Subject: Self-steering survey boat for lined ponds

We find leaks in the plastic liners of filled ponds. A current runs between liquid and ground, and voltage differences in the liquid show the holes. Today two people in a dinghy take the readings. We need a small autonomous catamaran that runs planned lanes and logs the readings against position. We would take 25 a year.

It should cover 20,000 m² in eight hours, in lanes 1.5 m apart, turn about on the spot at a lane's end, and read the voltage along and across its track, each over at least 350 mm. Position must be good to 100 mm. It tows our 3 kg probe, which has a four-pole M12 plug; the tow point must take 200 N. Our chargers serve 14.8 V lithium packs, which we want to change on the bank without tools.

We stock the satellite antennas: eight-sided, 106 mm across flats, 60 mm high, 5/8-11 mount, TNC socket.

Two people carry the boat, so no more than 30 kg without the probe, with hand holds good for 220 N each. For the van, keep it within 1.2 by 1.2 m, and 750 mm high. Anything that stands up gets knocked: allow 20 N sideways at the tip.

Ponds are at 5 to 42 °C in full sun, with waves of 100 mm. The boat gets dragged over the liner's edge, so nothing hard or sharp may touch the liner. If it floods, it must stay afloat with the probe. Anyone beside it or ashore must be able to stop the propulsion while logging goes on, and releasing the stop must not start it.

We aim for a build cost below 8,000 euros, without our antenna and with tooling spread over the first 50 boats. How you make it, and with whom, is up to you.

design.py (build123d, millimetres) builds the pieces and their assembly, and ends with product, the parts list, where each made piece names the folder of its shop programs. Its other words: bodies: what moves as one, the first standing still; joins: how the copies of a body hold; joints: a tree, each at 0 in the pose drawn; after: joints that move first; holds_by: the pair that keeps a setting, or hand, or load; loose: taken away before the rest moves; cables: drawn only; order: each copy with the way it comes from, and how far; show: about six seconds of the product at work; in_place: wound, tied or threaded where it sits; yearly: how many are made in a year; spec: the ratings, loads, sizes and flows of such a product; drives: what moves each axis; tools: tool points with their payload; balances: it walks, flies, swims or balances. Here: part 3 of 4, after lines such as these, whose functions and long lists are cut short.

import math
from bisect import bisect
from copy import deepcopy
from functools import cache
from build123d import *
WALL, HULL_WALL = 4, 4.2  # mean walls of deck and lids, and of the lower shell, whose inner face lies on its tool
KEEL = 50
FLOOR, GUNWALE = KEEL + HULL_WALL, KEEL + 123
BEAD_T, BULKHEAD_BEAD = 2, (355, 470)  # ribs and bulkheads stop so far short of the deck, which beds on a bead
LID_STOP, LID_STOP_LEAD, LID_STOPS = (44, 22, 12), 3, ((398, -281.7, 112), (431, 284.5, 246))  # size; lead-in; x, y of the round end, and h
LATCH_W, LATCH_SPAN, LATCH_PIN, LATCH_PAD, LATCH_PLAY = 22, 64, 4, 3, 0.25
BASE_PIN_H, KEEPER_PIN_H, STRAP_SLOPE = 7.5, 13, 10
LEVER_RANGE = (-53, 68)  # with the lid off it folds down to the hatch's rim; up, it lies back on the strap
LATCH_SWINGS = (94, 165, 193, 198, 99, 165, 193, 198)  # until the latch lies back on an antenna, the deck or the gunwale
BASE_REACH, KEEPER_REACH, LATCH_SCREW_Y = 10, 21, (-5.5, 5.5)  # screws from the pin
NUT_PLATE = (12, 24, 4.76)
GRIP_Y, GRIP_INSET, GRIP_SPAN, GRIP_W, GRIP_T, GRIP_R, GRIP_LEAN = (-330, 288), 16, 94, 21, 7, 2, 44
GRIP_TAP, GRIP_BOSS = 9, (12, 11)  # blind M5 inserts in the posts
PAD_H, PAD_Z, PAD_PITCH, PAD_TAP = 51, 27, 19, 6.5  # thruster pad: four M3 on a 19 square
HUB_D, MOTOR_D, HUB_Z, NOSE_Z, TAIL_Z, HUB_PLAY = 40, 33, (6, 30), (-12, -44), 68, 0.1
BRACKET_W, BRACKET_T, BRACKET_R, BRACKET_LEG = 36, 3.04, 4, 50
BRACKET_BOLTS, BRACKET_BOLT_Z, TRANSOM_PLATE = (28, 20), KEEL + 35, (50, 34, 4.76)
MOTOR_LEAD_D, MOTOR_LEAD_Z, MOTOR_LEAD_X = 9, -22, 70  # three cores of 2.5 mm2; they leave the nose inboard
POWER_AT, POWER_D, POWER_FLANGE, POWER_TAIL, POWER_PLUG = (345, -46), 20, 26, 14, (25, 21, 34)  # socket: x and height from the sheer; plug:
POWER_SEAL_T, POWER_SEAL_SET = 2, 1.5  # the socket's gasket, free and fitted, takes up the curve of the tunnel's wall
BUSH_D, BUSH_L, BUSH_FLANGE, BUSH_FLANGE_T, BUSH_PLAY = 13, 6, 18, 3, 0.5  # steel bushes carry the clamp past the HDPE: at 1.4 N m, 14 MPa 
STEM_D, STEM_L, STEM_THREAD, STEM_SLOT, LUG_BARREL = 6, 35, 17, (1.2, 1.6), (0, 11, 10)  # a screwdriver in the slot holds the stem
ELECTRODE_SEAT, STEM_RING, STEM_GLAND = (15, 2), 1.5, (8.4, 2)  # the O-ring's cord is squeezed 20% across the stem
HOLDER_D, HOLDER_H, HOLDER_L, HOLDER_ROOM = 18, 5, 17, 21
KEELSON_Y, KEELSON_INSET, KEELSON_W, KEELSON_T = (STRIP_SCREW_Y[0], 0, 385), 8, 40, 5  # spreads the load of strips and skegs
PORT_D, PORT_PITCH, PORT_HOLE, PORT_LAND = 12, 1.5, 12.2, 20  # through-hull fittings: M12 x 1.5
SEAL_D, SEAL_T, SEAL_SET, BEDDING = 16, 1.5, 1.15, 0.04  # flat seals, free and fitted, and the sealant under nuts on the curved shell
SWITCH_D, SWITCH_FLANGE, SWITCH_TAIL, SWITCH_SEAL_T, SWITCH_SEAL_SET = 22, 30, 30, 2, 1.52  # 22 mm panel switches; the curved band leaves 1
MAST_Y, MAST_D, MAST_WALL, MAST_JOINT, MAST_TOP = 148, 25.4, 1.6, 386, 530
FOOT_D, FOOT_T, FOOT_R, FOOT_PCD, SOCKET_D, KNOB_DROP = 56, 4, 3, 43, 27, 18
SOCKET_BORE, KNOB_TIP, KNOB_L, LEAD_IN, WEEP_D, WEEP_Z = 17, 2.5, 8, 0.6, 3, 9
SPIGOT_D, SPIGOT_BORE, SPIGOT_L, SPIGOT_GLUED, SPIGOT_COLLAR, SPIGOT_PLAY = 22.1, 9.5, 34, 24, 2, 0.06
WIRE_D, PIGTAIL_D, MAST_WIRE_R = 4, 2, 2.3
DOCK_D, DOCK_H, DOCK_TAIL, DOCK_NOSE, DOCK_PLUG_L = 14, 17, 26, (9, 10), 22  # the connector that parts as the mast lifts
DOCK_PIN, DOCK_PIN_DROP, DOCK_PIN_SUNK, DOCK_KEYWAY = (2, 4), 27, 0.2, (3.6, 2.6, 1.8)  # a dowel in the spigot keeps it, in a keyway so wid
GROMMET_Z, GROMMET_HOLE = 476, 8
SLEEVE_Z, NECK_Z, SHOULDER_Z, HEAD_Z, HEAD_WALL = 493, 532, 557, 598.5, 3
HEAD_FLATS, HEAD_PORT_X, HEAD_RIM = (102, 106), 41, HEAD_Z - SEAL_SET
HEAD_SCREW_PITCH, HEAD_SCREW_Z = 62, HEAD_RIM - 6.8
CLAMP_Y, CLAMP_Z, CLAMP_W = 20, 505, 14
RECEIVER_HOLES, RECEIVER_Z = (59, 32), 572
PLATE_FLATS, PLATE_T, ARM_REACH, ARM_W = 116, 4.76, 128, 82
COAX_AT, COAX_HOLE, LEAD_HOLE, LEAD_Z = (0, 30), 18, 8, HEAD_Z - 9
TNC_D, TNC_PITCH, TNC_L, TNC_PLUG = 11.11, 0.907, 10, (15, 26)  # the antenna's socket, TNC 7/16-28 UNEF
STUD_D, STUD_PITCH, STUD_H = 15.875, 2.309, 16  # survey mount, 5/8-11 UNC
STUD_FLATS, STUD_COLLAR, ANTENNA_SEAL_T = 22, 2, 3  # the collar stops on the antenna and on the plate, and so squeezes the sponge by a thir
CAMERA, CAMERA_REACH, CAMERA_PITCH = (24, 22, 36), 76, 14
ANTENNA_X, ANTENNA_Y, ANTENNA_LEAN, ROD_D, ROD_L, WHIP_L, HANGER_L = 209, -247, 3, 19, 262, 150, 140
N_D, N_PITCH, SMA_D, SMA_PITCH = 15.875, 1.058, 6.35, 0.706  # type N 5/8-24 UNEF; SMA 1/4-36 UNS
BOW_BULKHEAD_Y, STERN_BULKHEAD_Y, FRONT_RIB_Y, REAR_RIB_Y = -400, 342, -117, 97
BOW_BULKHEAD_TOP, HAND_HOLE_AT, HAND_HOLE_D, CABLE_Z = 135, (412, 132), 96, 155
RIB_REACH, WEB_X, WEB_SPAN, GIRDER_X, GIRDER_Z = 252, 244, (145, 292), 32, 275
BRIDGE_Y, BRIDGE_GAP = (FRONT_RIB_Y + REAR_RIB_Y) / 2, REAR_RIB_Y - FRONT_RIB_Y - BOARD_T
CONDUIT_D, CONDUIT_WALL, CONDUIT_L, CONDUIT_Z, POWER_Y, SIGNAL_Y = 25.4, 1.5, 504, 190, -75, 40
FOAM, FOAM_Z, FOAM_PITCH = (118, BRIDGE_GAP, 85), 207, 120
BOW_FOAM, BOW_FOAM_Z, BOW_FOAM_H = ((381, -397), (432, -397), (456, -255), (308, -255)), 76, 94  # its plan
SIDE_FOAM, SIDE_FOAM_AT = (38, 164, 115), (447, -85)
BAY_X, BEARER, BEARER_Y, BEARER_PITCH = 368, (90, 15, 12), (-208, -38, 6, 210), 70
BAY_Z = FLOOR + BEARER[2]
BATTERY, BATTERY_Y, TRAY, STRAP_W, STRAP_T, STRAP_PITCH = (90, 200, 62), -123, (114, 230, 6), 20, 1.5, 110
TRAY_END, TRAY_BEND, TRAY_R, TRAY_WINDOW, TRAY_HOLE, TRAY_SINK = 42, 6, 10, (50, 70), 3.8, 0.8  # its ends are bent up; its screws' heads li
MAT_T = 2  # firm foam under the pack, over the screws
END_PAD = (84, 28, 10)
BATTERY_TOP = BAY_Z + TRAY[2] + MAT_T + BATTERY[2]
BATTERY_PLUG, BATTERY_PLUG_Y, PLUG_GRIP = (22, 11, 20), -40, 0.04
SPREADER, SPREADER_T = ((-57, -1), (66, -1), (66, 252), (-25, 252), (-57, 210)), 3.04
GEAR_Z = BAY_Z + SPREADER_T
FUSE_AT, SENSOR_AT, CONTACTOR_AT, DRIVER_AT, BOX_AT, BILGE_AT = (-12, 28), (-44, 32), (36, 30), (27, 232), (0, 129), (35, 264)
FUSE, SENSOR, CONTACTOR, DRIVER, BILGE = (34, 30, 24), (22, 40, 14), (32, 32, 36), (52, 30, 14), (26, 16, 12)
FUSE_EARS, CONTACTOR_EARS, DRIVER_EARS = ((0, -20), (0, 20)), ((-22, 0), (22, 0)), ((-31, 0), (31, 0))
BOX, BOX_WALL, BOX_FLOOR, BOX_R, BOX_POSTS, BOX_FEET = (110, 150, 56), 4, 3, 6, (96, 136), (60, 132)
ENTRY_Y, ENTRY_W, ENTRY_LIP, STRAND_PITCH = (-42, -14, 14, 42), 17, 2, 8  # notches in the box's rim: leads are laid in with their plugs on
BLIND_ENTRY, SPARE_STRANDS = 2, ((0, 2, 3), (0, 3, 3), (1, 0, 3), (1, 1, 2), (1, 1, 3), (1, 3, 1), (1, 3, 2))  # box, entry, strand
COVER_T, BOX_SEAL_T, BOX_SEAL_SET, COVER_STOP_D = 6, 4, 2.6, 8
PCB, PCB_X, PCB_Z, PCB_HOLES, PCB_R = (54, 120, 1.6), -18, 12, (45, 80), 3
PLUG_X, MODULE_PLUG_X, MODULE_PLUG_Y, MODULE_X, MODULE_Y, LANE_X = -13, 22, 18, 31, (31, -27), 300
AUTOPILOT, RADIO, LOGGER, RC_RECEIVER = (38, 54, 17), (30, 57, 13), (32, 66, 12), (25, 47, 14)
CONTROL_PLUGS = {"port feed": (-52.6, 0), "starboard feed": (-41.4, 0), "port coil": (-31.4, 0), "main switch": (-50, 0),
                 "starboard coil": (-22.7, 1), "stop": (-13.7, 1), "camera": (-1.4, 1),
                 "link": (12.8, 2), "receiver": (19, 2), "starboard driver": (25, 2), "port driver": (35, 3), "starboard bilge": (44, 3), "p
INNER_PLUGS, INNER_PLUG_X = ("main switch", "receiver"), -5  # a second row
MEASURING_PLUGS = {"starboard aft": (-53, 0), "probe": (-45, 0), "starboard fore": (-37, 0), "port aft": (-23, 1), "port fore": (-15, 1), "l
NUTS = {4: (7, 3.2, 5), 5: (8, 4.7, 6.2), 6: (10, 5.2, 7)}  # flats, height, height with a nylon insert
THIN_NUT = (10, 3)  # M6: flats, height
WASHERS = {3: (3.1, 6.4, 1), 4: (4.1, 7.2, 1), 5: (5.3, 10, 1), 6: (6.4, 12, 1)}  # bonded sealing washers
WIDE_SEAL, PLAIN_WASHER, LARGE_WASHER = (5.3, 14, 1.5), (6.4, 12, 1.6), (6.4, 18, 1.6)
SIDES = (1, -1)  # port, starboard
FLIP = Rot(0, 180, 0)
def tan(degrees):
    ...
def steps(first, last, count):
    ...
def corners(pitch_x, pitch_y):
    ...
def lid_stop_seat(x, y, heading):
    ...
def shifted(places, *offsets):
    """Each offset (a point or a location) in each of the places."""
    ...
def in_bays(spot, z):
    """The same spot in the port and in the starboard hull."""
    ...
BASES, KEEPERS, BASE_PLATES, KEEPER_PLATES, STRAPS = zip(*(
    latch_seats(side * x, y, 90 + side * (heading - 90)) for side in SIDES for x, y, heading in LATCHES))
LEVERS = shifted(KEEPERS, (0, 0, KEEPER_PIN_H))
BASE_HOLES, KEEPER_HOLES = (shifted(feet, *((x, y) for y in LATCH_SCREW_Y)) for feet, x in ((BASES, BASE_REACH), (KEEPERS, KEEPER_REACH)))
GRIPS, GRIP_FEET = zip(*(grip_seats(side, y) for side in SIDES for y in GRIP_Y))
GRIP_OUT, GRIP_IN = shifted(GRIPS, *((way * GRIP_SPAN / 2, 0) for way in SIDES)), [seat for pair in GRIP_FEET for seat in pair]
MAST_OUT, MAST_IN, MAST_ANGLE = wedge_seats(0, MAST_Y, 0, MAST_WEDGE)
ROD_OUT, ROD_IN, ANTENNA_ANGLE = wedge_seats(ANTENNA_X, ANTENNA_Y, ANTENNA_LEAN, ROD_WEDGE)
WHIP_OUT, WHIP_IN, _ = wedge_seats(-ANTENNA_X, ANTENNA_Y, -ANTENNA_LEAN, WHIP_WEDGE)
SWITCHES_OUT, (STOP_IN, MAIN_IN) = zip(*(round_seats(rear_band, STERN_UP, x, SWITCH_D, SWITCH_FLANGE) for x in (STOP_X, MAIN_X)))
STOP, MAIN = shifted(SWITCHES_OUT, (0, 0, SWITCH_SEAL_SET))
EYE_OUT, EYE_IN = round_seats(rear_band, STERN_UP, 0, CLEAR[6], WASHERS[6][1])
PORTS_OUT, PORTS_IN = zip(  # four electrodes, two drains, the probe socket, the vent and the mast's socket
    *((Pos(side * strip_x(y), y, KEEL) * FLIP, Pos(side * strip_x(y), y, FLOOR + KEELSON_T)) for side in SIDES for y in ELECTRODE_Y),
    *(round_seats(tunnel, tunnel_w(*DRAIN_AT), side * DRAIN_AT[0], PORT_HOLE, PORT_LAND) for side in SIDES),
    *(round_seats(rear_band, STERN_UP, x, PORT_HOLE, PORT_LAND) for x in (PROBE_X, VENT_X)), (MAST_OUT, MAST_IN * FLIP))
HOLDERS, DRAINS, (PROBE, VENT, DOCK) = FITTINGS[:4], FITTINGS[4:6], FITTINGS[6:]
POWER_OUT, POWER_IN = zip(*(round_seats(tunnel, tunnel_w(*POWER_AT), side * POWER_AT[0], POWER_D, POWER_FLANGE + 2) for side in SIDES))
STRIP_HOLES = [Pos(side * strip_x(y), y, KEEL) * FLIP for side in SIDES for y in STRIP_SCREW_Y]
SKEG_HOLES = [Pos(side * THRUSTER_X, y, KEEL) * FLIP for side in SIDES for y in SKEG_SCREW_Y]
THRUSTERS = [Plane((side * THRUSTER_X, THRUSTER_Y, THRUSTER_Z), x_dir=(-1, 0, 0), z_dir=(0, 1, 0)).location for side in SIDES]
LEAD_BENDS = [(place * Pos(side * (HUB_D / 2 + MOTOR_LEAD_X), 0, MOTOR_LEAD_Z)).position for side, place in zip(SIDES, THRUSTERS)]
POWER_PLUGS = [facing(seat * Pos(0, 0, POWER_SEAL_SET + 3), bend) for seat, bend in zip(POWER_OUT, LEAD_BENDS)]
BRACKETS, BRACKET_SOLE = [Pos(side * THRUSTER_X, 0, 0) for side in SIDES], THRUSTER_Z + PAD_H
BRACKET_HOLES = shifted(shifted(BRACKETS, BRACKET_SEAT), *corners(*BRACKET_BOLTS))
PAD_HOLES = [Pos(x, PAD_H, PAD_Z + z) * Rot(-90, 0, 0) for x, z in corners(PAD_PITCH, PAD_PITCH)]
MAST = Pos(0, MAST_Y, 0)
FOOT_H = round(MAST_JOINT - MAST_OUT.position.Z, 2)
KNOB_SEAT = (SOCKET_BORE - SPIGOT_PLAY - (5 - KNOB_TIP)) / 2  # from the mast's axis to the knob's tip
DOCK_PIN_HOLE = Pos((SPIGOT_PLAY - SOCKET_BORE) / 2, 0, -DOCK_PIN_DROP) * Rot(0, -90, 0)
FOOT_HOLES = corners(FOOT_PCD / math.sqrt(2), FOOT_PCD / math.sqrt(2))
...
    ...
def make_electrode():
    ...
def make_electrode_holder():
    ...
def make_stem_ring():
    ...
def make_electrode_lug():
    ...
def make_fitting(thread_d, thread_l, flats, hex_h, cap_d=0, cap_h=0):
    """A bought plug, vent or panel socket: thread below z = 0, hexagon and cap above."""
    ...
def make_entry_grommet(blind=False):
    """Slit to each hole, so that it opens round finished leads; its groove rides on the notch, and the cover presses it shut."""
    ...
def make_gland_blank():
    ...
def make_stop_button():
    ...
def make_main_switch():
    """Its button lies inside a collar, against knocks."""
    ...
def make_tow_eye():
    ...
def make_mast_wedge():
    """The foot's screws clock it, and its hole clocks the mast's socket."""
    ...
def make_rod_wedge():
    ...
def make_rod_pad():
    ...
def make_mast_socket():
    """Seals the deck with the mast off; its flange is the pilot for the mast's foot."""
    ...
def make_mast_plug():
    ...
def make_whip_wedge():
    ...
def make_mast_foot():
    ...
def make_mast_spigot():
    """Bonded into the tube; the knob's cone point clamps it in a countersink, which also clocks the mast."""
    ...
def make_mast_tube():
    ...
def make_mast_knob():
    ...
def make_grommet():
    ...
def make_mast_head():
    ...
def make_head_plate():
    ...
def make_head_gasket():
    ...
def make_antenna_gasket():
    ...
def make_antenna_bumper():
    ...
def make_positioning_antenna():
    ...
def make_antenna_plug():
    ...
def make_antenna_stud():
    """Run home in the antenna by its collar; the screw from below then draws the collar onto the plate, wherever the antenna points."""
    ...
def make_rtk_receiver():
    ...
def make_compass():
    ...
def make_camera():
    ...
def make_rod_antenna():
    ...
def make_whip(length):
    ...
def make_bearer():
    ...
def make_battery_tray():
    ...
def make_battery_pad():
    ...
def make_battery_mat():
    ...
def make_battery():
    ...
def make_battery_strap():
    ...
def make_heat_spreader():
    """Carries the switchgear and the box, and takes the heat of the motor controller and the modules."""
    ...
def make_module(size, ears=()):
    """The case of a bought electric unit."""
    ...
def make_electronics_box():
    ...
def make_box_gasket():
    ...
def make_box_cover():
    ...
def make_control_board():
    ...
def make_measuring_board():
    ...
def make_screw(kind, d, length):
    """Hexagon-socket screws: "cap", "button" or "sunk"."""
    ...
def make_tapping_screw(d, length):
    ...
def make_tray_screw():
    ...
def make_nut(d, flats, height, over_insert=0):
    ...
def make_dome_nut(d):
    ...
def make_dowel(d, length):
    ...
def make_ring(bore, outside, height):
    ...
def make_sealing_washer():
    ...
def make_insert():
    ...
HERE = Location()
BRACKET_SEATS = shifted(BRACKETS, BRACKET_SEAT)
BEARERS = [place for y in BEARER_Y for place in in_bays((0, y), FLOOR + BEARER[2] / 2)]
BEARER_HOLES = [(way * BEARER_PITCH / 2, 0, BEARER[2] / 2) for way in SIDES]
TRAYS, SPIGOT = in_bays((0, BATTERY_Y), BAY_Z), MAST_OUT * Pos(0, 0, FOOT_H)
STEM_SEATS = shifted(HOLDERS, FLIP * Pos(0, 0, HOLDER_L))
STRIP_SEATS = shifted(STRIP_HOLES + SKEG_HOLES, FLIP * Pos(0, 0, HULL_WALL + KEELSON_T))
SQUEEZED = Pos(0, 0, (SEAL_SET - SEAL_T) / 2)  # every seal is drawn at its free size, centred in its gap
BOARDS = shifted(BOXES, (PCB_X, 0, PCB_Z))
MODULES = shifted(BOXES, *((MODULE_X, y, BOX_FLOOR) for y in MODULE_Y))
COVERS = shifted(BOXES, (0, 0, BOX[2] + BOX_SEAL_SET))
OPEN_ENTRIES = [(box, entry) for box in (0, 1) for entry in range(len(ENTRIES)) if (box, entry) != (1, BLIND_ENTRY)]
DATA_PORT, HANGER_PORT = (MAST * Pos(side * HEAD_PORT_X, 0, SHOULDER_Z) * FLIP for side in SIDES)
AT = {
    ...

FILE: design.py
    "Bridge web": [Plane.YZ.offset(side * WEB_X).location for side in SIDES],
    "Mast girder": [Plane.YZ.offset(side * GIRDER_X).location for side in SIDES],
    "Keelson": [Pos(0, 0, FLOOR + KEELSON_T / 2) * turn for turn in (HERE, FLIP)],
    "Conduit": [Pos(0, y, CONDUIT_Z) * Rot(0, 90, 0) for y in (POWER_Y, SIGNAL_Y)],
    "Buoyancy block": [Pos(x, BRIDGE_Y, FOAM_Z + FOAM[2] / 2) for x in steps(-1.5 * FOAM_PITCH, 1.5 * FOAM_PITCH, 3)],
    "Bow block": [Pos(0, 0, BOW_FOAM_Z + BOW_FOAM_H / 2) * turn for turn in (HERE, FLIP)],
    "Side block": [Pos(side * SIDE_FOAM_AT[0], SIDE_FOAM_AT[1], FLOOR + KEELSON_T + SIDE_FOAM[2] / 2) for side in SIDES],
    "Skeg": shifted(BRACKETS, (0, 0, KEEL)),
    "Keel bush": STRIP_HOLES + SKEG_HOLES,
    "Skeg screw": shifted(SKEG_HOLES, (0, 0, BUSH_L + BUSH_FLANGE_T)),
    "Strip screw": shifted(STRIP_HOLES, (0, 0, BUSH_L + BUSH_FLANGE_T)),
    "Strip washer": STRIP_SEATS,
    "Strip nut": shifted(STRIP_SEATS, (0, 0, WIDE_SEAL[2])),
    "Sealing washer": shifted(PORTS_OUT, SQUEEZED),
    "Fitting nut": PORTS_IN[:4] + PORTS_IN[6:],
    "Drain nut": PORTS_IN[4:6],
    "Electrode holder": HOLDERS,
    "Electrode": shifted(HOLDERS, (0, 0, HOLDER_H - ELECTRODE_SEAT[1])),
    "Stem O-ring": shifted(HOLDERS, (0, 0, HOLDER_H - ELECTRODE_SEAT[1] - STEM_GLAND[1] + STEM_RING / 2)),
    "Stem washer": STEM_SEATS,
    "Stem nut": shifted(STEM_SEATS, (0, 0, PLAIN_WASHER[2])),  # at 0.6 N m it keeps the electrode in, with 11 MPa on the holder; the lug is clamped between the two nuts
    "Electrode lug": shifted(STEM_SEATS, (0, 0, PLAIN_WASHER[2] + THIN_NUT[1])),
    "Electrode nut": shifted(STEM_SEATS, (0, 0, PLAIN_WASHER[2] + THIN_NUT[1] + 1)),
    "Socket seal": shifted(POWER_OUT, (0, 0, (POWER_SEAL_SET - POWER_SEAL_T) / 2)),
    "Thruster socket": shifted(POWER_OUT, (0, 0, POWER_SEAL_SET)),
    "Socket nut": POWER_IN,
    "Thruster plug": POWER_PLUGS,
    "Drain plug": DRAINS,
    "Probe socket": [PROBE],
    "Vent": [VENT],
    "Switch seal": shifted(SWITCHES_OUT, (0, 0, (SWITCH_SEAL_SET - SWITCH_SEAL_T) / 2)),
    "Stop button": [STOP],
    "Stop button nut": [STOP_IN],
    "Main switch": [MAIN],
    "Main switch nut": [MAIN_IN],
    "Tow eye seal": [EYE_OUT],
    "Tow eye": [EYE_OUT * Pos(0, 0, WASHERS[6][2])],
    "Tow eye washer": [EYE_IN],
    "Tow eye nut": [EYE_IN * Pos(0, 0, LARGE_WASHER[2])],
    "Latch base": BASES,
    "Latch keeper": KEEPERS,
    "Latch pin": [base * Pos(0, 0, BASE_PIN_H) * Rot(math.copysign(90, base.position.Y * Plane(base).y_dir.Y), 0, 0) * Pos(0, 0, -LATCH_W / 2) for base in BASES],
    "Latch nut plate": BASE_PLATES + KEEPER_PLATES,
    "Latch screw": shifted(BASE_HOLES + KEEPER_HOLES, (0, 0, LATCH_PAD)),
    "Grip": GRIPS,
    "Grip washer": GRIP_IN,
    "Grip screw": shifted(GRIP_IN, (0, 0, WIDE_SEAL[2])),
    "Lid stop": [lid_stop_seat(side * x, y, 90 + side * (heading - 90)) for side in SIDES for x, y, heading in LID_STOPS],
    "Pad screw": shifted(shifted(THRUSTERS, *PAD_HOLES), (0, 0, BRACKET_T)),
    "Bracket gasket": shifted(BRACKET_SEATS, SQUEEZED),
    "Transom plate": shifted(BRACKET_SEATS, Pos(0, 0, -HULL_WALL) * FLIP),
    "Bracket washer": shifted(BRACKET_HOLES, (0, 0, SEAL_SET + BRACKET_T)),
    "Bracket screw": shifted(BRACKET_HOLES, (0, 0, SEAL_SET + BRACKET_T + WASHERS[5][2])),
    "Mast wedge": [MAST_OUT * FLIP, MAST_IN],
    "Foot screw": shifted([MAST_OUT], *((x, y, FOOT_T) for x, y in FOOT_HOLES)),
    "Foot washer": shifted([MAST_IN * FLIP], *FOOT_HOLES),
    "Foot nut": shifted([MAST_IN * FLIP * Pos(0, 0, WASHERS[4][2])], *FOOT_HOLES),
    "Mast knob": [MAST_OUT * Pos(KNOB_SEAT + KNOB_L, 0, FOOT_H - KNOB_DROP) * Rot(0, 90, 0)],
    "Grommet": shifted([MAST], *GROMMETS),
    "Clamp screw": [MAST * Pos(CLAMP_W / 2, CLAMP_Y, CLAMP_Z) * Rot(0, 90, 0)],
    "Clamp nut": [MAST * Pos(-CLAMP_W / 2, CLAMP_Y, CLAMP_Z) * Rot(0, -90, 0)],
    "Head screw": shifted([MAST * Pos(0, 0, HEAD_SCREW_Z) * FLIP], *HEAD_SCREWS),
    "Receiver screw": shifted([MAST * Pos(0, 0, RECEIVER_Z + PCB[2])], *corners(*RECEIVER_HOLES)),
    "Plug pin": [SPIGOT * DOCK_PIN_HOLE * Pos(0, 0, -DOCK_PIN_SUNK - DOCK_PIN[1])],
    "Lead bush": shifted([MAST], (*LEAD_AT, HEAD_Z), LEAD_PORT),
    "Antenna plug": [MAST * Pos(*COAX_AT, DOME_Z - 2) * FLIP],
    "Stud seal": [MAST * Pos(0, 0, HEAD_Z) * FLIP],
    "Stud screw": [MAST * Pos(0, 0, HEAD_Z - WASHERS[6][2]) * FLIP],
    "Arm screw": shifted([MAST * Pos(0, 0, HEAD_Z) * FLIP], *COMPASS_SCREWS) + shifted([MAST * Pos(0, 0, PLATE_TOP)], *CAMERA_SCREWS),
    "Data socket": [DATA_PORT],
    "Data socket nut": [DATA_PORT * FLIP * Pos(0, 0, HEAD_WALL)],
    "Whip socket": [WHIP_OUT],
    "Correction socket": [HANGER_PORT],
    "SMA nut": [WHIP_IN * FLIP, HANGER_PORT * FLIP * Pos(0, 0, HEAD_WALL)],
    "Whip wedge": [WHIP_OUT * FLIP, WHIP_IN],
    "Whip antenna": [WHIP_OUT * Pos(0, 0, 2)],
    "Correction antenna": [HANGER_PORT * Pos(0, 0, 2)],
    "Rod wedge": [ROD_OUT * FLIP],
    "Rod pad": [ROD_IN],
    "N socket": [ROD_OUT],
    "N nut": [ROD_IN * FLIP],
    "Rod antenna": [ROD_OUT * Pos(0, 0, 4)],
    "Bearer screw": shifted(shifted(BEARERS[4:], (0, 0, SPREADER_T)), *BEARER_HOLES),
    "Tray screw": shifted(shifted(TRAYS, *TRAY_HOLES), (0, 0, -TRAY_SINK)),
    "Battery pad": shifted(TRAYS, *(Pos(0, way * (TRAY[1] / 2 - TRAY[2]), TRAY[2] + TRAY_BEND + END_PAD[1] / 2) * Rot(way * 90, 0, 0) for way in SIDES)),

    "Battery strap": shifted(in_bays((0, BATTERY_Y), (BAY_Z + BATTERY_TOP) / 2), *((0, way * STRAP_PITCH / 2) for way in SIDES)),
    "Heat spreader": [place * turn for place, turn in zip(in_bays((0, 0), BAY_Z + SPREADER_T / 2), (HERE, FLIP))],
    "Gear screw": [place for spot in GEAR_SCREWS for place in in_bays(spot, GEAR_Z + BOX_FLOOR)],
    "Box washer": shifted(BOXES, *((x, y, BOX_FLOOR) for x, y in corners(*BOX_FEET))),
    "Box screw": shifted(BOXES, *((x, y, BOX_FLOOR + WASHERS[3][2]) for x, y in corners(*BOX_FEET))),
    "Box insert": shifted(COVERS, *corners(*BOX_POSTS)),
    "Entry grommet": [BOXES[box] * ENTRIES[entry] for box, entry in OPEN_ENTRIES],
    "Gland blank": [BOXES[box] * ENTRIES[entry] * STRANDS[strand] for box, entry, strand in SPARE_STRANDS],
    "Board screw": shifted(BOARDS, *((x, y, PCB[2]) for x, y in corners(*PCB_HOLES))),
    "Cover screw": shifted(COVERS, *((x, y, COVER_T) for x, y in corners(*BOX_POSTS))),
}

if __name__ == "__main__":
    assembly = Compound(children=[
        HERE * make_lower_shell(),  # Lower shell-1
        HERE * make_deck(),  # Deck-1
        HERE * make_port_lid(),  # Port lid-1
        HERE * make_starboard_lid(),  # Starboard lid-1
        HERE * make_port_lid_gasket(),  # Port lid gasket-1
        HERE * mirrored(make_port_lid_gasket()),  # Starboard lid gasket-1
        *[place * make_lid_stop() for place in AT["Lid stop"]],  # Lid stop
        ledge_frame("Port fore ledge") * make_ledge("Port fore ledge"),  # Port fore ledge-1
        ledge_frame("Port middle ledge") * make_ledge("Port middle ledge"),  # Port middle ledge-1
        ledge_frame("Port aft ledge") * make_ledge("Port aft ledge"),  # Port aft ledge-1
        ledge_frame("Port front ledge") * make_ledge("Port front ledge"),  # Port front ledge-1
        ledge_frame("Port rear ledge") * make_ledge("Port rear ledge"),  # Port rear ledge-1
        ledge_frame("Starboard fore ledge") * make_ledge("Starboard fore ledge"),  # Starboard fore ledge-1
        ledge_frame("Starboard middle ledge") * make_ledge("Starboard middle ledge"),  # Starboard middle ledge-1
        ledge_frame("Starboard aft ledge") * make_ledge("Starboard aft ledge"),  # Starboard aft ledge-1
        ledge_frame("Starboard front ledge") * make_ledge("Starboard front ledge"),  # Starboard front ledge-1
        ledge_frame("Starboard rear ledge") * make_ledge("Starboard rear ledge"),  # Starboard rear ledge-1
        ledge_frame("Front ledge") * make_ledge("Front ledge"),  # Front ledge-1
        ledge_frame("Rear ledge") * make_ledge("Rear ledge"),  # Rear ledge-1
        HERE * make_tip_ledge("bow"),  # Port bow ledge-1
        HERE * mirrored(make_tip_ledge("bow")),  # Starboard bow ledge-1
        HERE * make_tip_ledge("stern"),  # Port stern ledge-1
        HERE * mirrored(make_tip_ledge("stern")),  # Starboard stern ledge-1
        HERE * make_seam_bead(side_land),  # Port seam bead-1
        HERE * mirrored(make_seam_bead(side_land)),  # Starboard seam bead-1
        HERE * make_seam_bead(front_land),  # Front seam bead-1
        HERE * make_seam_bead(rear_land),  # Rear seam bead-1
        HERE * make_tip_fillet("bow"),  # Port bow fillet-1
        HERE * mirrored(make_tip_fillet("bow")),  # Starboard bow fillet-1
        HERE * make_tip_fillet("stern"),  # Port stern fillet-1
        HERE * mirrored(make_tip_fillet("stern")),  # Starboard stern fillet-1
        Location((0, FRONT_RIB_Y, 0), (90, 0, 0)) * make_bead(FRONT_RIB_Y, -RIB_REACH, RIB_REACH),  # Front rib bead-1
        Location((0, REAR_RIB_Y, 0), (90, 0, 0)) * make_bead(REAR_RIB_Y, -RIB_REACH, RIB_REACH),  # Rear rib bead-1
        *[place * make_bead(STERN_BULKHEAD_Y, *BULKHEAD_BEAD) for place in AT["Stern bulkhead"]],  # Bulkhead bead
        *[place * make_bow_bulkhead() for place in AT["Bow bulkhead"]],  # Bow bulkhead
        *[place * make_stern_bulkhead() for place in AT["Stern bulkhead"]],  # Stern bulkhead
        Location((0, FRONT_RIB_Y, 0), (90, 0, 0)) * make_front_rib(),  # Front rib-1
        Location((0, REAR_RIB_Y, 0), (90, 0, 0)) * make_rear_rib(),  # Rear rib-1
        *[place * make_bridge_web() for place in AT["Bridge web"]],  # Bridge web
        *[place * make_mast_girder() for place in AT["Mast girder"]],  # Mast girder
        *[place * make_keelson() for place in AT["Keelson"]],  # Keelson
        *[place * make_conduit() for place in AT["Conduit"]],  # Conduit
        *[place * make_buoyancy_block() for place in AT["Buoyancy block"]],  # Buoyancy block
        *[place * make_bow_block() for place in AT["Bow block"]],  # Bow block
        *[place * make_side_block() for place in AT["Side block"]],  # Side block
        Location((0, 0, KEEL)) * make_port_rubbing_strip(),  # Port rubbing strip-1
        Location((0, 0, KEEL)) * make_starboard_rubbing_strip(),  # Starboard rubbing strip-1
        *[place * make_screw("sunk", 5, 30) for place in AT["Strip screw"]],  # Strip screw
        *[place * make_skeg() for place in AT["Skeg"]],  # Skeg
        *[place * make_keel_bush() for place in AT["Keel bush"]],  # Keel bush
        *[place * make_screw("sunk", 5, 30) for place in AT["Skeg screw"]],  # Skeg screw
        *[place * make_ring(*WIDE_SEAL) for place in AT["Strip washer"]],  # Strip washer
        *[place * make_nut(5, *NUTS[5]) for place in AT["Strip nut"]],  # Strip nut
        *[place * make_sealing_washer() for place in AT["Sealing washer"]],  # Sealing washer
        *[place * make_nut(PORT_D, 15, 5) for place in AT["Fitting nut"]],  # Fitting nut
        *[place * make_nut(PORT_D, 18, 6) for place in AT["Drain nut"]],  # Drain nut
        *[place * make_electrode_holder() for place in HOLDERS],  # Electrode holder
        *[place * make_electrode() for place in AT["Electrode"]],  # Electrode
        *[place * make_stem_ring() for place in AT["Stem O-ring"]],  # Stem O-ring
        *[place * make_ring(*PLAIN_WASHER) for place in STEM_SEATS],  # Stem washer
        *[place * make_nut(6, *THIN_NUT) for place in AT["Stem nut"]],  # Stem nut
        *[place * make_electrode_lug() for place in AT["Electrode lug"]],  # Electrode lug
        *[place * make_nut(6, *NUTS[6]) for place in AT["Electrode nut"]],  # Electrode nut
        *[place * make_ring(POWER_D, POWER_FLANGE, POWER_SEAL_T) for place in AT["Socket seal"]],  # Socket seal
        *[place * make_fitting(POWER_D, POWER_TAIL, POWER_FLANGE, 3, POWER_D, 9) for place in AT["Thruster socket"]],  # Thruster socket
        *[place * make_nut(POWER_D, 24, 5) for place in POWER_IN],  # Socket nut
        *[place * make_thruster_plug() for place in POWER_PLUGS],  # Thruster plug
        *[place * make_fitting(PORT_D, 12, SEAL_D, 4) for place in DRAINS],  # Drain plug
        PROBE * make_fitting(PORT_D, 14, SEAL_D, 3, 15, 14),  # Probe socket-1
        VENT * make_fitting(PORT_D, 12, SEAL_D, 3, 15, 5),  # Vent-1
        *[place * make_ring(SWITCH_D, SWITCH_FLANGE, SWITCH_SEAL_T) for place in AT["Switch seal"]],  # Switch seal
        STOP * make_stop_button(),  # Stop button-1
        STOP_IN * make_nut(SWITCH_D, 26, 4),  # Stop button nut-1
        MAIN * make_main_switch(),  # Main switch-1
        MAIN_IN * make_nut(SWITCH_D, 26, 4),  # Main switch nut-1
        EYE_OUT * make_ring(*WASHERS[6]),  # Tow eye seal-1
        *[place * make_tow_eye() for place in AT["Tow eye"]],  # Tow eye
        EYE_IN * make_ring(*LARGE_WASHER),  # Tow eye washer-1
        *[place * make_nut(6, *NUTS[6]) for place in AT["Tow eye nut"]],  # Tow eye nut
        *[place * make_latch_base() for place in BASES],  # Latch base
        *[place * make_latch_keeper() for place in KEEPERS],  # Latch keeper
        *[place * make_latch_strap() for place in STRAPS],  # Latch strap
        *[place * make_latch_lever() for place in LEVERS],  # Latch lever
        *[place * make_dowel(LATCH_PIN, LATCH_W) for place in AT["Latch pin"]],  # Latch pin
        *[place * make_latch_nut_plate() for place in AT["Latch nut plate"]],  # Latch nut plate
        *[place * make_screw("sunk", 4, 12) for place in AT["Latch screw"]],  # Latch screw
        *[place * make_grip() for place in GRIPS],  # Grip
        *[place * make_screw("button", 5, 14) for place in AT["Grip screw"]],  # Grip screw
        *[place * make_ring(*WIDE_SEAL) for place in GRIP_IN],  # Grip washer
        THRUSTERS[0] * make_thruster(),  # Port thruster-1
        THRUSTERS[0] * make_port_propeller(),  # Port propeller-1
        THRUSTERS[1] * make_thruster(),  # Starboard thruster-1
        THRUSTERS[1] * make_starboard_propeller(),  # Starboard propeller-1
        *[place * make_thruster_bracket() for place in BRACKETS],  # Thruster bracket
        *[place * make_screw("cap", 3, 8) for place in AT["Pad screw"]],  # Pad screw
        *[place * make_bracket_gasket() for place in AT["Bracket gasket"]],  # Bracket gasket
        *[place * make_transom_plate() for place in AT["Transom plate"]],  # Transom plate
        *[place * make_ring(*WASHERS[5]) for place in AT["Bracket washer"]],  # Bracket washer
        *[place * make_screw("button", 5, 16) for place in AT["Bracket screw"]],  # Bracket screw
        *[place * make_mast_wedge() for place in AT["Mast wedge"]],  # Mast wedge
        DOCK * make_mast_socket(),  # Mast socket-1
        SPIGOT * Pos(0, 0, -SPIGOT_L) * make_mast_plug(),  # Mast plug-1
        *[place * make_dowel(*DOCK_PIN) for place in AT["Plug pin"]],  # Plug pin
        MAST_OUT * make_mast_foot(),  # Mast foot-1
        *[place * make_screw("button", 4, 25) for place in AT["Foot screw"]],  # Foot screw
        *[place * make_ring(*WASHERS[4]) for place in AT["Foot washer"]],  # Foot washer
        *[place * make_dome_nut(4) for place in AT["Foot nut"]],  # Foot nut
        SPIGOT * make_mast_spigot(),  # Mast spigot-1
        *[place * make_mast_knob() for place in AT["Mast knob"]],  # Mast knob
        MAST * make_mast_tube(),  # Mast tube-1
        *[place * make_grommet() for place in AT["Grommet"]],  # Grommet
        MAST * make_mast_head(),  # Mast head-1
        *[place * make_screw("cap", 4, 20) for place in AT["Clamp screw"]],  # Clamp screw
        *[place * make_nut(4, *NUTS[4]) for place in AT["Clamp nut"]],  # Clamp nut
        MAST * Pos(0, 0, RECEIVER_Z) * make_rtk_receiver(),  # RTK receiver-1
        *[place * make_tapping_screw(2.9, 9.5) for place in AT["Receiver screw"]],  # Receiver screw
        DATA_PORT * make_fitting(8, 8, 11, 3, 9, 11),  # Data socket-1
        *[place * make_nut(8, 11, 3) for place in AT["Data socket nut"]],  # Data socket nut
        MAST * Pos(0, 0, HEAD_RIM) * SQUEEZED * make_head_gasket(),  # Head gasket-1
        MAST * Pos(0, 0, (PLATE_TOP + DOME_Z - ANTENNA_SEAL_T) / 2) * make_antenna_gasket(),  # Antenna gasket-1
        MAST * Pos(0, 0, HEAD_Z) * make_head_plate(),  # Head plate-1
        *[place * make_ring(PIGTAIL_D, LEAD_HOLE - 0.1, PLATE_T) for place in AT["Lead bush"]],  # Lead bush
        MAST * Pos(0, 0, PLATE_TOP) * make_antenna_bumper(),  # Antenna bumper-1
        *[place * make_screw("cap", 3, 12) for place in AT["Head screw"]],  # Head screw
        MAST * Pos(0, 0, DOME_Z) * make_antenna_stud(),  # Antenna stud-1
        *[place * make_ring(*WASHERS[6]) for place in AT["Stud seal"]],  # Stud seal
        *[place * make_screw("button", 6, 16) for place in AT["Stud screw"]],  # Stud screw
        MAST * Pos(0, 0, DOME_Z) * make_positioning_antenna(),  # Positioning antenna-1
        *[place * make_antenna_plug() for place in AT["Antenna plug"]],  # Antenna plug
        MAST * Pos(0, -ARM_REACH, PLATE_TOP) * make_compass(),  # Compass-1
        MAST * Pos(0, -CAMERA_REACH, HEAD_Z) * make_camera(),  # Camera-1
        *[place * make_screw("button", 3, 8) for place in AT["Arm screw"]],  # Arm screw
        WHIP_OUT * make_fitting(SMA_D, 16, 9.5, 2, SMA_D, 7),  # Whip socket-1
        HANGER_PORT * make_fitting(SMA_D, 7, 9.5, 2, SMA_D, 7),  # Correction socket-1
        *[place * make_nut(SMA_D, 9, 2.5) for place in AT["SMA nut"]],  # SMA nut
        *[place * make_whip_wedge() for place in AT["Whip wedge"]],  # Whip wedge
        *[place * make_whip(WHIP_L) for place in AT["Whip antenna"]],  # Whip antenna
        *[place * make_whip(HANGER_L) for place in AT["Correction antenna"]],  # Correction antenna
        *[place * make_rod_wedge() for place in AT["Rod wedge"]],  # Rod wedge
        ROD_IN * make_rod_pad(),  # Rod pad-1
        ROD_OUT * make_fitting(N_D, 20, 19, 4, N_D, 10),  # N socket-1
        *[place * make_nut(N_D, 19, 4) for place in AT["N nut"]],  # N nut
        *[place * make_rod_antenna() for place in AT["Rod antenna"]],  # Rod antenna
        *[place * make_bearer() for place in BEARERS],  # Bearer
        *[place * make_battery_tray() for place in TRAYS],  # Battery tray
        *[place * make_tray_screw() for place in AT["Tray screw"]],  # Tray screw
        *[place * make_battery_pad() for place in AT["Battery pad"]],  # Battery pad
        *[place * make_battery_mat() for place in shifted(TRAYS, (0, 0, TRAY[2]))],  # Battery mat
        *[place * make_heat_spreader() for place in AT["Heat spreader"]],  # Heat spreader
        *[place * make_tapping_screw(3.5, 13) for place in AT["Bearer screw"]],  # Bearer screw
        *[place * make_battery() for place in shifted(TRAYS, (0, 0, TRAY[2] + MAT_T))],  # Battery
        *[place * make_module(BATTERY_PLUG) for place in in_bays((0, BATTERY_PLUG_Y), BATTERY_TOP - BATTERY_PLUG[2] / 2)],  # Battery plug
        *[place * make_battery_strap() for place in AT["Battery strap"]],  # Battery strap
        *[place * make_module(FUSE, FUSE_EARS) for place in in_bays(FUSE_AT, GEAR_Z)],  # Fuse
        *[place * make_module(SENSOR) for place in in_bays(SENSOR_AT, GEAR_Z)],  # Current sensor
        *[place * make_module(CONTACTOR, CONTACTOR_EARS) for place in in_bays(CONTACTOR_AT, GEAR_Z)],  # Contactor
        *[place * make_module(DRIVER, DRIVER_EARS) for place in in_bays(DRIVER_AT, GEAR_Z)],  # Motor controller
        *[place * make_module(BILGE) for place in in_bays(BILGE_AT, FLOOR)],  # Bilge sensor
        *[place * make_screw("button", 3, 6) for place in AT["Gear screw"]],  # Gear screw
        *[place * make_electronics_box() for place in BOXES],  # Electronics box
        *[place * make_ring(*WASHERS[3]) for place in AT["Box washer"]],  # Box washer
        *[place * make_screw("button", 3, 8) for place in AT["Box screw"]],  # Box screw
        *[place * make_insert() for place in AT["Box insert"]],  # Box insert
        *[place * make_entry_grommet() for place in AT["Entry grommet"]],  # Entry grommet
        BOXES[1] * ENTRIES[BLIND_ENTRY] * make_entry_grommet(blind=True),  # Blind grommet-1
        *[place * make_gland_blank() for place in AT["Gland blank"]],  # Gland blank
        BOARDS[0] * make_control_board(),  # Control board-1
        BOARDS[1] * make_measuring_board(),  # Measuring board-1
        *[place * make_tapping_screw(2.9, 9.5) for place in AT["Board screw"]],  # Board screw
        MODULES[0] * make_module(AUTOPILOT),  # Autopilot-1
        MODULES[1] * make_module(RADIO),  # Telemetry radio-1
        MODULES[2] * make_module(RC_RECEIVER),  # Control receiver-1
        MODULES[3] * make_module(LOGGER),  # Logger-1
        *[place * make_box_gasket() for place in shifted(BOXES, (0, 0, BOX[2] + (BOX_SEAL_SET - BOX_SEAL_T) / 2))],  # Box gasket
        *[place * make_box_cover() for place in COVERS],  # Box cover
        *[place * make_screw("button", 3, 10) for place in AT["Cover screw"]],  # Cover screw
    ])



def cable(d, finish, *points):
    """A cable along straight runs, with bends of three and a half diameters' radius."""
    points = [point.position if isinstance(point, Location) else Vector(point) for point in points]
    ways = [(b - a).normalized() for a, b in zip(points, points[1:])]
    through = [(points[0], ways[0])]
    for corner, before, after in zip(points[1:], ways, ways[1:]):
        lead = 3.5 * d * tan(before.get_angle(after) / 2)
        through += [(corner - before * lead, before), (corner + after * lead, after)]
    return {"d": d, "finish": finish, "through": [["boat", list(spot), list(way)] for spot, way in (*through, (points[-1], ways[-1]))]}


def terminal(side, at, size, dx=0, dy=0, z=None):
    """A terminal on top of a unit in one hull, or the point plumb over it at height z."""
    return Vector(side * (BAY_X + at[0] + dx), at[1] + dy, z or GEAR_Z + size[2])


def riser(side, at, size, dx, dy, z):
    return [terminal(side, at, size, dx, dy), terminal(side, at, size, dx, dy, z)]


def in_bundle(number, count, radius):
    return Vector(0, radius, 0).rotate(Axis.X, 90 + 360 * number / count)


def out_of_box(box, start, entry, strand, z):
    """From a point in a box, up, out through a grommet, and up again to height z beside the bridge."""
    _, y, height = (ENTRIES[entry] * STRANDS[strand]).position
    lane = -BOX[0] / 2 - 30 - (WIRE_D + 1) * strand
    return [(BOXES[box] * Pos(spot)).position for spot in (start, (start[0], y, height), (lane, y, height), (lane, y, z - GEAR_Z))]


def plug_x(name):
    return INNER_PLUG_X if name in INNER_PLUGS else PLUG_X


def from_plug(box, name, z):
    plugs = (CONTROL_PLUGS, MEASURING_PLUGS)[box]
    y, entry = plugs[name]
    strand = [other for other in plugs if plugs[other][1] == entry].index(name)
    return out_of_box(box, (PCB_X + plug_x(name), y, PCB_Z + PCB[2]), entry, strand, z)


def across(box, name, conduit_y, strand):
    """From a plug to the near mouth of a conduit into the other hull."""
    _, y, z = Vector(0, conduit_y, CONDUIT_Z) + in_bundle(strand, 5, 6)
    start = from_plug(box, name, z if conduit_y == SIGNAL_Y else z - 30)
    return [*start, Vector(start[-1].X, y, z)], y, z


def hull_harness(side):
    k = SIDES.index(side)
    plug = ((0, BATTERY_PLUG_Y), (0, 0, BATTERY_TOP + BATTERY_PLUG[2] / 2 - GEAR_Z))
    fuse, sensor, contactor, driver = (FUSE_AT, FUSE), (SENSOR_AT, SENSOR), (CONTACTOR_AT, CONTACTOR), (DRIVER_AT, DRIVER)

    def link(colour, z, start, end, *by):
        return cable(4.5, colour, *riser(side, *start, z), *((side * x, y, z) for x, y in by), *riser(side, *end, z)[::-1])
    socket, (_, outlet, reach) = AT["Thruster socket"][k], POWER_PLUG
    return [link(RED, 166, (*plug, 5, 0), (*fuse, 9, -9)),
            link(RED, 116, (*fuse, 9, 9), (*sensor, 5, -14)),
            link(RED, 128, (*sensor, 5, 14), (*contactor, 0, -9)),
            link(RED, 138, (*contactor, 8, 6), (*driver, 18, -8), (444, 70), (444, 190)),
            link(BLACK, 166, (*plug, -5, 0), (*sensor, -5, -14)),
            link(BLACK, 144, (*sensor, -5, 14), (*driver, 8, -8), (434, 46), (434, 190)),
            cable(PIGTAIL_D, RED, *riser(side, *fuse, -9, 2, 104), *riser(side, *sensor, 6, -2, 104)[::-1]),
            cable(MOTOR_LEAD_D, BLACK, *riser(side, *driver, 0, 8, CABLE_Z - 5), socket * Pos(0, 0, -POWER_TAIL - 36), socket * Pos(0, 0, -POWER_TAIL)),
            cable(MOTOR_LEAD_D, BLACK, *shifted([POWER_PLUGS[k]], (reach, 0, outlet), (reach + 15, 0, outlet)), LEAD_BENDS[k],
                  THRUSTERS[k] * Pos(side * (HUB_D / 2 - 2), 0, MOTOR_LEAD_Z))]


def signal_harness():
    bilge = (BILGE_AT, (0, 0, FLOOR + BILGE[2] - GEAR_Z))
    ends = {"coil": (CONTACTOR_AT, CONTACTOR, -9, 9), "driver": (DRIVER_AT, DRIVER, -16, 0), "bilge": (*bilge, 8, 0), "feed": (SENSOR_AT, SENSOR, 1, 2)}
    runs = []
    for strand, (name, end) in enumerate(ends.items()):
        runs.append(from_plug(0, f"port {name}", CABLE_Z + 4) + riser(1, *end, CABLE_Z + 4)[::-1])
        start, y, z = across(0, f"starboard {name}", POWER_Y if name in ("coil", "feed") else SIGNAL_Y, strand)
        runs.append([*start, (-LANE_X + 25 * (name == "driver"), y, z), *riser(-1, *end, z - 12)[::-1]])
    runs.append([*across(0, "link", SIGNAL_Y, 0)[0], *across(1, "link", SIGNAL_Y, 0)[0][::-1]])
    for k, name in enumerate(("port fore", "port aft", "starboard fore", "starboard aft")):
        side, tail = SIDES[k // 2], (AT["Electrode lug"][k] * Pos(LUG_BARREL)).position
        start, y, high = across(1, name, SIGNAL_Y, 3 + k)
        start = [*start, (LANE_X, y, high)] if side > 0 else from_plug(1, name, CABLE_Z + 8)
        past_battery = [(side * LANE_X, -200, CABLE_Z)] if tail.Y < 0 else []
        runs.append([*start, *past_battery, (tail.X, tail.Y, CABLE_Z), tail])
    for name, switch, z in (("stop", STOP, 246), ("main switch", MAIN, 240)):
        runs.append([*from_plug(0, name, z), switch * Pos(0, 0, -SWITCH_TAIL - 25), switch * Pos(0, 0, -SWITCH_TAIL)])
    runs.append([*from_plug(1, "probe", 246), PROBE * Pos(0, 0, -40), PROBE * Pos(0, 0, -14)])
    for box, entry, size, socket, tail in ((0, 1, RADIO, ROD_OUT, 20), (1, 3, RC_RECEIVER, WHIP_OUT, 16)):
        start = out_of_box(box, (MODULE_X, ENTRY_Y[entry] + STRAND_PITCH / 2, BOX_FLOOR + size[2]), entry, 3, 225)
        runs.append([*start, (start[-1].X, -190, 225), socket * Pos(0, 0, -55), socket * Pos(0, 0, -tail)])
    for box, way, size in ((0, 1, AUTOPILOT), (0, -1, RADIO), (1, 1, RC_RECEIVER), (1, -1, LOGGER)):
        x, y = PCB_X + MODULE_PLUG_X, way * MODULE_PLUG_Y
        runs.append(shifted([BOXES[box]], (x, y, PCB_Z + PCB[2]), (x, y, 48), (MODULE_X + 6, y, 48), (MODULE_X + 6, y, BOX_FLOOR + size[2])))
    plug_top, socket_tail = MAST_JOINT - SPIGOT_L + DOCK_PLUG_L, DOCK.position.Z - DOCK_TAIL
    down_mast = {"receiver": [(HEAD_PORT_X, 0, SHOULDER_Z - 14), (HEAD_PORT_X + 2, 0, GROMMET_Z), (-MAST_WIRE_R - 2, 0, GROMMET_Z),
                              (-MAST_WIRE_R - 2, -MAST_WIRE_R, 450), (0, -MAST_WIRE_R, 420), (0, -MAST_WIRE_R, plug_top)],
                 "camera": [(0, 6 - CAMERA_REACH, HEAD_Z - CAMERA[2]), (0, 10 - CAMERA_REACH, 520), (0, -44, GROMMET_Z),
                            (0, MAST_WIRE_R + 2, GROMMET_Z), (0, MAST_WIRE_R, 420), (0, MAST_WIRE_R, plug_top)]}
    for (name, run), z in zip(down_mast.items(), (256, 251)):
        y = MAST_Y + run[-1][1]
        runs += [shifted([MAST], *run), [*from_plug(0, name, z), (0, y, z), (0, y, socket_tail)]]
    top, under_board = RECEIVER_Z + 8, SHOULDER_Z + 6.8
    pigtails = [[(*LEAD_AT, PLATE_TOP), (*LEAD_AT, LEAD_Z), (LEAD_AT[0], -10, LEAD_Z), (LEAD_AT[0], -10, top)],
                [(*COAX_AT, AT["Antenna plug"][0].position.Z - TNC_PLUG[1]), (*COAX_AT, SHOULDER_Z + 4), (0, 15, NECK_Z + 8), (0, -15, NECK_Z + 8),
                 (0, -COAX_AT[1], SHOULDER_Z + 4), (0, -COAX_AT[1], LEAD_Z), (0, -10, LEAD_Z), (0, -10, top)],  # its loop lets the head plate lift off
                *([(way * (HEAD_PORT_X - 3), 0, under_board), (way * 16, 0, under_board), (way * 16, 0, RECEIVER_Z)] for way in SIDES)]
    return [*(cable(WIRE_D, BLACK, *run) for run in runs), *(cable(PIGTAIL_D, BLACK, *shifted([MAST], *run)) for run in pigtails)]


def common_negative():
    ends = [[*riser(side, SENSOR_AT, SENSOR, -7, -4, 175), (side * LANE_X, POWER_Y, CONDUIT_Z)] for side in SIDES]
    return cable(WIRE_D, BLACK, *ends[0], *ends[1][::-1])


# ---------------------------------------------------------------- the product

ORANGE, RED, BLACK, STAINLESS = "#f0580f plastic", "#c0281e plastic", "black plastic", "stainless steel 316"
HANDS = ("port", "starboard")
LATCH_NAMES = [f"{hand} latch {number}" for hand in HANDS for number in range(1, 5)]
LEVER_NAMES = [name.replace("latch", "lever") for name in LATCH_NAMES]
LATCHES_OPEN, LEVERS_OPEN = dict(zip(LATCH_NAMES, LATCH_SWINGS)), dict.fromkeys(LEVER_NAMES, LEVER_RANGE[1])
LATCH = "over-centre soft draw latch 90 x 22, rubber strap with lever, 60 N"
THRUSTER = "flooded thruster with guards, brushless motor 14.8 V 350 W, 45 N, polymer bearings, {}-hand propeller 76"


def made(name, material, finish, **more):
    return {name: {"folder": name.lower().replace(" ", "_"), "material": material, "finish": finish, **more}}


def bought(name, sold_as, material, finish, grams, *threads):
    return {name: {"bought": sold_as, "material": material, "finish": finish, "grams": grams, **({"threads": list(threads)} if threads else {})}}


def standard(size, *names, material=STAINLESS, finish=STAINLESS):
    return {name: {"bought": size, "material": material, "finish": finish} for name in names}


def thread(male, d, pitch, z0, z1, x=0, y=0):
    return {"male": male, "d": d, "pitch": pitch, "from": [x, y, z0], "to": [x, y, z1]}


def tapped(d, pitch, start, end):
    return {"male": False, "d": d, "pitch": pitch, "from": list(start), "to": list(end)}


def copies(name, *numbers):
    return [f"{name}-{number}" for number in numbers]


def every(name, count):
    return copies(name, *range(1, count + 1))


def put(*names, way=(0, 0, 1), travel=250):
    return {"put": list(names), "from": list(way), "travel": travel}


def fit(name, *numbers, travel=30, way=1):
    """Steps that bring each copy in along its own axis; copies that come the same way share a step."""
    batches = {}
    for number in numbers or range(1, len(AT[name]) + 1):
        axis = Plane(AT[name][number - 1]).z_dir * way
        batches.setdefault(tuple(round(part, 5) + 0 for part in axis), []).append(f"{name}-{number}")
    return [put(*names, way=axis, travel=travel) for axis, names in batches.items()]


def share(k, count):
    """The numbers of the copies that belong to unit k, if each unit has that many."""
    return range(count * (k - 1) + 1, count * k + 1)


def box_steps(k):
    return [put(f"Electronics box-{k}"), *fit("Box insert", *share(k, 4))]


def latch_step(k):
    """The lever's noses slide under the keeper's hooks."""
    strap = Plane(STRAPS[k - 1])
    return {"put": [f"Latch strap-{k}", f"Latch lever-{k}"], "path": [list(strap.x_dir * 4.5), list(strap.z_dir * 30)]}


def lid_steps(k, hand):
    return [put(f"{hand.title()} lid-1"), *fit("Latch nut plate", *share(k + 2, 4)), *fit("Latch keeper", *share(k, 4)), *fit("Latch screw", *share(k + 2, 8)),
            *fit("Lid stop", *share(k, 2))]


UNITS = list(enumerate(HANDS, 1))
PAD_THREADS = [tapped(3, 0.5, hole.position, (hole * Pos(0, 0, -PAD_TAP)).position) for hole in PAD_HOLES]
TIP_LEDGES = [f"{hand.title()} {end} ledge" for hand in HANDS for end in TIPS]

SEAM = {  # each run of adhesive: the ledges that it bonds to both shells
    **{f"{hand.title()} seam bead": [f"{hand.title()} {where} ledge" for where in ("fore", "middle", "aft")] for hand in HANDS},
    **{f"{where.title()} seam bead": [f"{where.title()} ledge", *(f"{hand.title()} {where} ledge" for hand in HANDS)] for where in ("front", "rear")},
    **{name.replace("ledge", "fillet"): [name] for name in TIP_LEDGES}}
PASTE = {**{name: 11 if "fillet" in name else 70 for name in SEAM}, "Front rib bead": 6, "Rear rib bead": 6, "Bulkhead bead": 1.6}  # grams
BEADS = ["Front rib bead-1", "Rear rib bead-1", *every("Bulkhead bead", 2)]
SEAM_LEDGES = [f"{name}-1" for name in (*LEDGES, *TIP_LEDGES)]
BOW_BULKHEADS, STERN_BULKHEADS = every("Bow bulkhead", 2), every("Stern bulkhead", 2)
RIBS = ["Front rib-1", "Rear rib-1"]

product = {
    "name": "Autonomous liner survey catamaran",
    "yearly": 25,
    "pieces": {
        **made("Lower shell", "ASA", ORANGE), **made("Deck", "ASA", ORANGE),
        **made("Port lid", "ASA", ORANGE), **made("Starboard lid", "ASA", ORANGE),
        **made("Bow bulkhead", "ABS", "light grey plastic"), **made("Stern bulkhead", "ABS", "light grey plastic"),
        **made("Front rib", "ABS", "light grey plastic"), **made("Rear rib", "ABS", "light grey plastic"),
        **made("Bridge web", "ABS", "light grey plastic"), **made("Bearer", "ABS", "light grey plastic"),
        **made("Mast girder", "ABS", "light grey plastic"), **made("Keelson", "ABS", "light grey plastic"),
        **made("Conduit", "PVC", "grey plastic"), **made("Buoyancy block", "foam", "#9cc3e0 plastic"),
        **made("Bow block", "foam", "#9cc3e0 plastic"), **made("Side block", "foam", "#9cc3e0 plastic"),
        **{name: made(name, "ASA", ORANGE)[name] for name in (*LEDGES, *TIP_LEDGES)},
        **made("Port rubbing strip", "HDPE", BLACK), **made("Starboard rubbing strip", "HDPE", BLACK), **made("Skeg", "HDPE", BLACK),
        **made("Sealing washer", "rubber EPDM", "black rubber"), **made("Bracket gasket", "rubber EPDM", "black rubber"),
        **made("Head gasket", "rubber EPDM", "black rubber"), **made("Box gasket", "foam", "black rubber"),
        **made("Electrode", STAINLESS, STAINLESS, threads=[thread(True, STEM_D, 1, -STEM_L, STEM_THREAD - STEM_L)]),
        **made("Electrode holder", "PVC", BLACK, threads=[thread(True, PORT_D, PORT_PITCH, -HOLDER_L, -2 * PORT_PITCH)]),
        **made("Latch nut plate", STAINLESS, STAINLESS, threads=[thread(False, 4, 0.7, 0, NUT_PLATE[2], 0, y) for y in LATCH_SCREW_Y]),
        **made("Thruster bracket", STAINLESS, STAINLESS),
        **made("Transom plate", STAINLESS, STAINLESS, threads=[thread(False, 5, 0.8, 0, TRANSOM_PLATE[2], *spot) for spot in corners(*BRACKET_BOLTS)]),
        **made("Mast wedge", "ASA", BLACK), **made("Rod wedge", "ASA", ORANGE), **made("Rod pad", "ASA", ORANGE), **made("Whip wedge", "ASA", ORANGE),
        **made("Mast foot", "aluminium 6061-T6", "black paint", threads=[tapped(5, 0.8, *((d / 2, 0, FOOT_H - KNOB_DROP) for d in (SOCKET_D, SOCKET_BORE)))]),
        **made("Mast spigot", "aluminium 6061-T6", "black paint"), **made("Mast tube", "aluminium 6061-T6", "black paint"),
        **made("Mast head", "ASA", BLACK), **made("Head plate", "aluminium 5052-H32", "black paint"), **made("Antenna bumper", "ASA", BLACK),
        **made("Battery tray", "ABS", BLACK), **made("Heat spreader", "aluminium 5052-H32", "aluminium"),
        **made("Electronics box", "ASA", "light grey plastic"), **made("Box cover", "PC", "clear"),
        **made("Control board", "FR4", "green plastic"), **made("Measuring board", "FR4", "green plastic"),
        **made("Lid stop", "ASA", ORANGE), **made("Keel bush", STAINLESS, STAINLESS),
        **made("Battery pad", "foam", "black rubber"), **made("Battery mat", "foam", "black rubber"), **made("Antenna gasket", "foam", "black rubber"),

        **bought("Port lid gasket", "hollow EPDM sponge seal, 8 x 10 peaked, 30 N/m at a third squeezed, port ring", "foam", "black rubber", 18),
        **bought("Starboard lid gasket", "hollow EPDM sponge seal, 8 x 10 peaked, 30 N/m at a third squeezed, starboard ring", "foam", "black rubber", 18),
        **{name: bought(name, f"tinted methacrylate adhesive resin with 1 mm spacer beads, {name.lower()}", "resin", ORANGE, grams)[name] for name, grams in PASTE.items()},
        **bought("Latch base", "soft draw latch base", "PA6-GF30", BLACK, 3), **bought("Latch keeper", "soft draw latch keeper", "PA6-GF30", BLACK, 5),
        **bought("Latch strap", LATCH, "rubber EPDM", "black rubber", 8), **bought("Latch lever", LATCH, "PA6-GF30", BLACK, 6),
        **bought("Grip", "inclined bridge handle 114 x 21, two blind M5 inserts 94 apart, 1000 N", "PA6-GF30", BLACK, 55,
                 *(thread(False, 5, 0.8, 0, GRIP_TAP, way * GRIP_SPAN / 2) for way in SIDES)),
        **bought("Port thruster", THRUSTER.format("right"), "PC", BLACK, 330, *PAD_THREADS),
        **bought("Port propeller", THRUSTER.format("right"), "PC", "dark grey plastic", 90),
        **bought("Starboard thruster", THRUSTER.format("left"), "PC", BLACK, 330, *PAD_THREADS),
        **bought("Starboard propeller", THRUSTER.format("left"), "PC", "dark grey plastic", 90),
        **bought("Fitting nut", "nylon locknut M12 x 1.5", "PA6", BLACK, 1, thread(False, PORT_D, PORT_PITCH, 0, 5)),
        **bought("Drain nut", "thin nut M12 x 1.5", STAINLESS, STAINLESS, 8, thread(False, PORT_D, PORT_PITCH, 0, 6)),
        **bought("Thruster socket", "keyed panel socket M20, 3 poles, 30 A, IP68", "PA6", BLACK, 18, thread(True, POWER_D, 1, 0, -POWER_TAIL), thread(True, POWER_D, 1, 3, 10)),
        **bought("Thruster plug", "keyed angle plug, 3 poles, 30 A, IP68", "PA6", BLACK, 30, thread(False, POWER_D, 1, 0, 10)),
        **bought("Socket nut", "panel nut M20 x 1", "PA6", BLACK, 2, thread(False, POWER_D, 1, 0, 5)),
        **bought("Socket seal", "flat gasket 20 x 26 x 2", "rubber EPDM", "black rubber", 0.5),
        **bought("Drain plug", "blanking plug M12 x 1.5", "PA6", BLACK, 3, thread(True, PORT_D, PORT_PITCH, 0, -12)),
        **bought("Vent", "membrane vent M12 x 1.5, IP68", "PA6", BLACK, 4, thread(True, PORT_D, PORT_PITCH, 0, -12)),
        **bought("Probe socket", "panel socket M12 with cap, 4 poles, IP68", "PA6", BLACK, 12, thread(True, PORT_D, PORT_PITCH, 0, -14)),
        **bought("Stop button", "latching emergency stop switch 22 mm, IP67, 24 V 3 A", "PA6", RED, 40, thread(True, SWITCH_D, 1, 0, -14)),
        **bought("Stop button nut", "panel nut M22 x 1", "PA6", BLACK, 2, thread(False, SWITCH_D, 1, 0, 4)),
        **bought("Main switch", "guarded latching push switch 22 mm, two poles, IP67, 24 V 5 A", "PA6", BLACK, 30, thread(True, SWITCH_D, 1, 0, -14)),
        **bought("Main switch nut", "panel nut M22 x 1", "PA6", BLACK, 2, thread(False, SWITCH_D, 1, 0, 4)),
        **bought("Switch seal", "flat gasket 22 x 30 x 2", "rubber EPDM", "black rubber", 0.8),
        **bought("Tow eye", "eye bolt M6 x 16", STAINLESS, STAINLESS, 18, thread(True, 6, 1, 0, -16)),
        **bought("Electrode lug", "tinned ring terminal M6, right-angled", "copper", "tin", 2),
        **bought("Tow eye washer", "large washer 6.4 x 18 x 1.6", STAINLESS, STAINLESS, 2.8),
        **bought("Mast knob", "knurled thumb screw M5 x 8, cone point", STAINLESS, BLACK, 7, thread(True, 5, 0.8, 0, -KNOB_L)),
        **bought("Mast socket", "feed-through docking socket M12 with two flats and its lower plug, 12 poles, keyed, IP68 when open", STAINLESS, STAINLESS, 22,
                 thread(True, PORT_D, PORT_PITCH, 0, -DOCK_TAIL)),
        **bought("Mast plug", "floating docking plug with keyway, 12 poles, keyed, IP68", "PA6", BLACK, 5),
        **bought("Antenna plug", "TNC crimp plug", "brass C360", "nickel", 12, thread(False, TNC_D, TNC_PITCH, 0, TNC_L - 2)),
        **bought("Grommet", "cable grommet for an 8 mm hole", "rubber EPDM", "black rubber", 0.4),
        **bought("Lead bush", "split cable grommet for an 8 mm hole", "rubber EPDM", "black rubber", 0.2),
        **bought("Antenna stud", "thread adapter 5/8-11 to M6 with hexagon collar", STAINLESS, STAINLESS, 27,
                 thread(True, STUD_D, STUD_PITCH, 0, STUD_H), thread(False, 6, 1, -STUD_COLLAR, STUD_H)),
        **bought("Positioning antenna", "multi-band GNSS antenna, 5/8-11 mount, TNC socket", "ASA", "white plastic", 260,
                 thread(False, STUD_D, STUD_PITCH, 0, STUD_H + 4), thread(True, TNC_D, TNC_PITCH, 0, -TNC_L, *COAX_AT)),
        **bought("RTK receiver", "RTK GNSS receiver module with correction radio and CAN port, 5 V 1 W", "FR4", "green plastic", 30),
        **bought("Compass", "compass and inertial sensor puck, CAN, 5 V 0.3 W", "ASA", BLACK, 50, *(thread(False, 3, 0.5, 0, 7, x) for x, _ in COMPASS_SCREWS)),
        **bought("Camera", "sealed Ethernet camera, 5 V 1 W", "ASA", BLACK, 30, *(thread(False, 3, 0.5, 0, -7, x) for x, _ in CAMERA_SCREWS)),
        **bought("Data socket", "panel socket M8 with plug, 6 poles, IP67", "PA6", BLACK, 8, thread(True, 8, 1, 0, -8)),
        **bought("Data socket nut", "panel nut M8 x 1", STAINLESS, STAINLESS, 1, thread(False, 8, 1, 0, 3)),
        **bought("Whip socket", "SMA bulkhead socket, long, sealed", STAINLESS, STAINLESS, 6, thread(True, SMA_D, SMA_PITCH, 0, -16), thread(True, SMA_D, SMA_PITCH, 2, 9)),
        **bought("Correction socket", "SMA bulkhead socket, sealed", STAINLESS, STAINLESS, 4, thread(True, SMA_D, SMA_PITCH, 0, -7), thread(True, SMA_D, SMA_PITCH, 2, 9)),
        **bought("SMA nut", "panel nut 1/4-36", STAINLESS, STAINLESS, 0.7, thread(False, SMA_D, SMA_PITCH, 0, 2.5)),
        **bought("Whip antenna", "whip antenna 2.4 GHz, SMA", "PC", BLACK, 14, thread(False, SMA_D, SMA_PITCH, 0, 8)),
        **bought("Correction antenna", "whip antenna 915 MHz, SMA", "PC", BLACK, 13, thread(False, SMA_D, SMA_PITCH, 0, 8)),
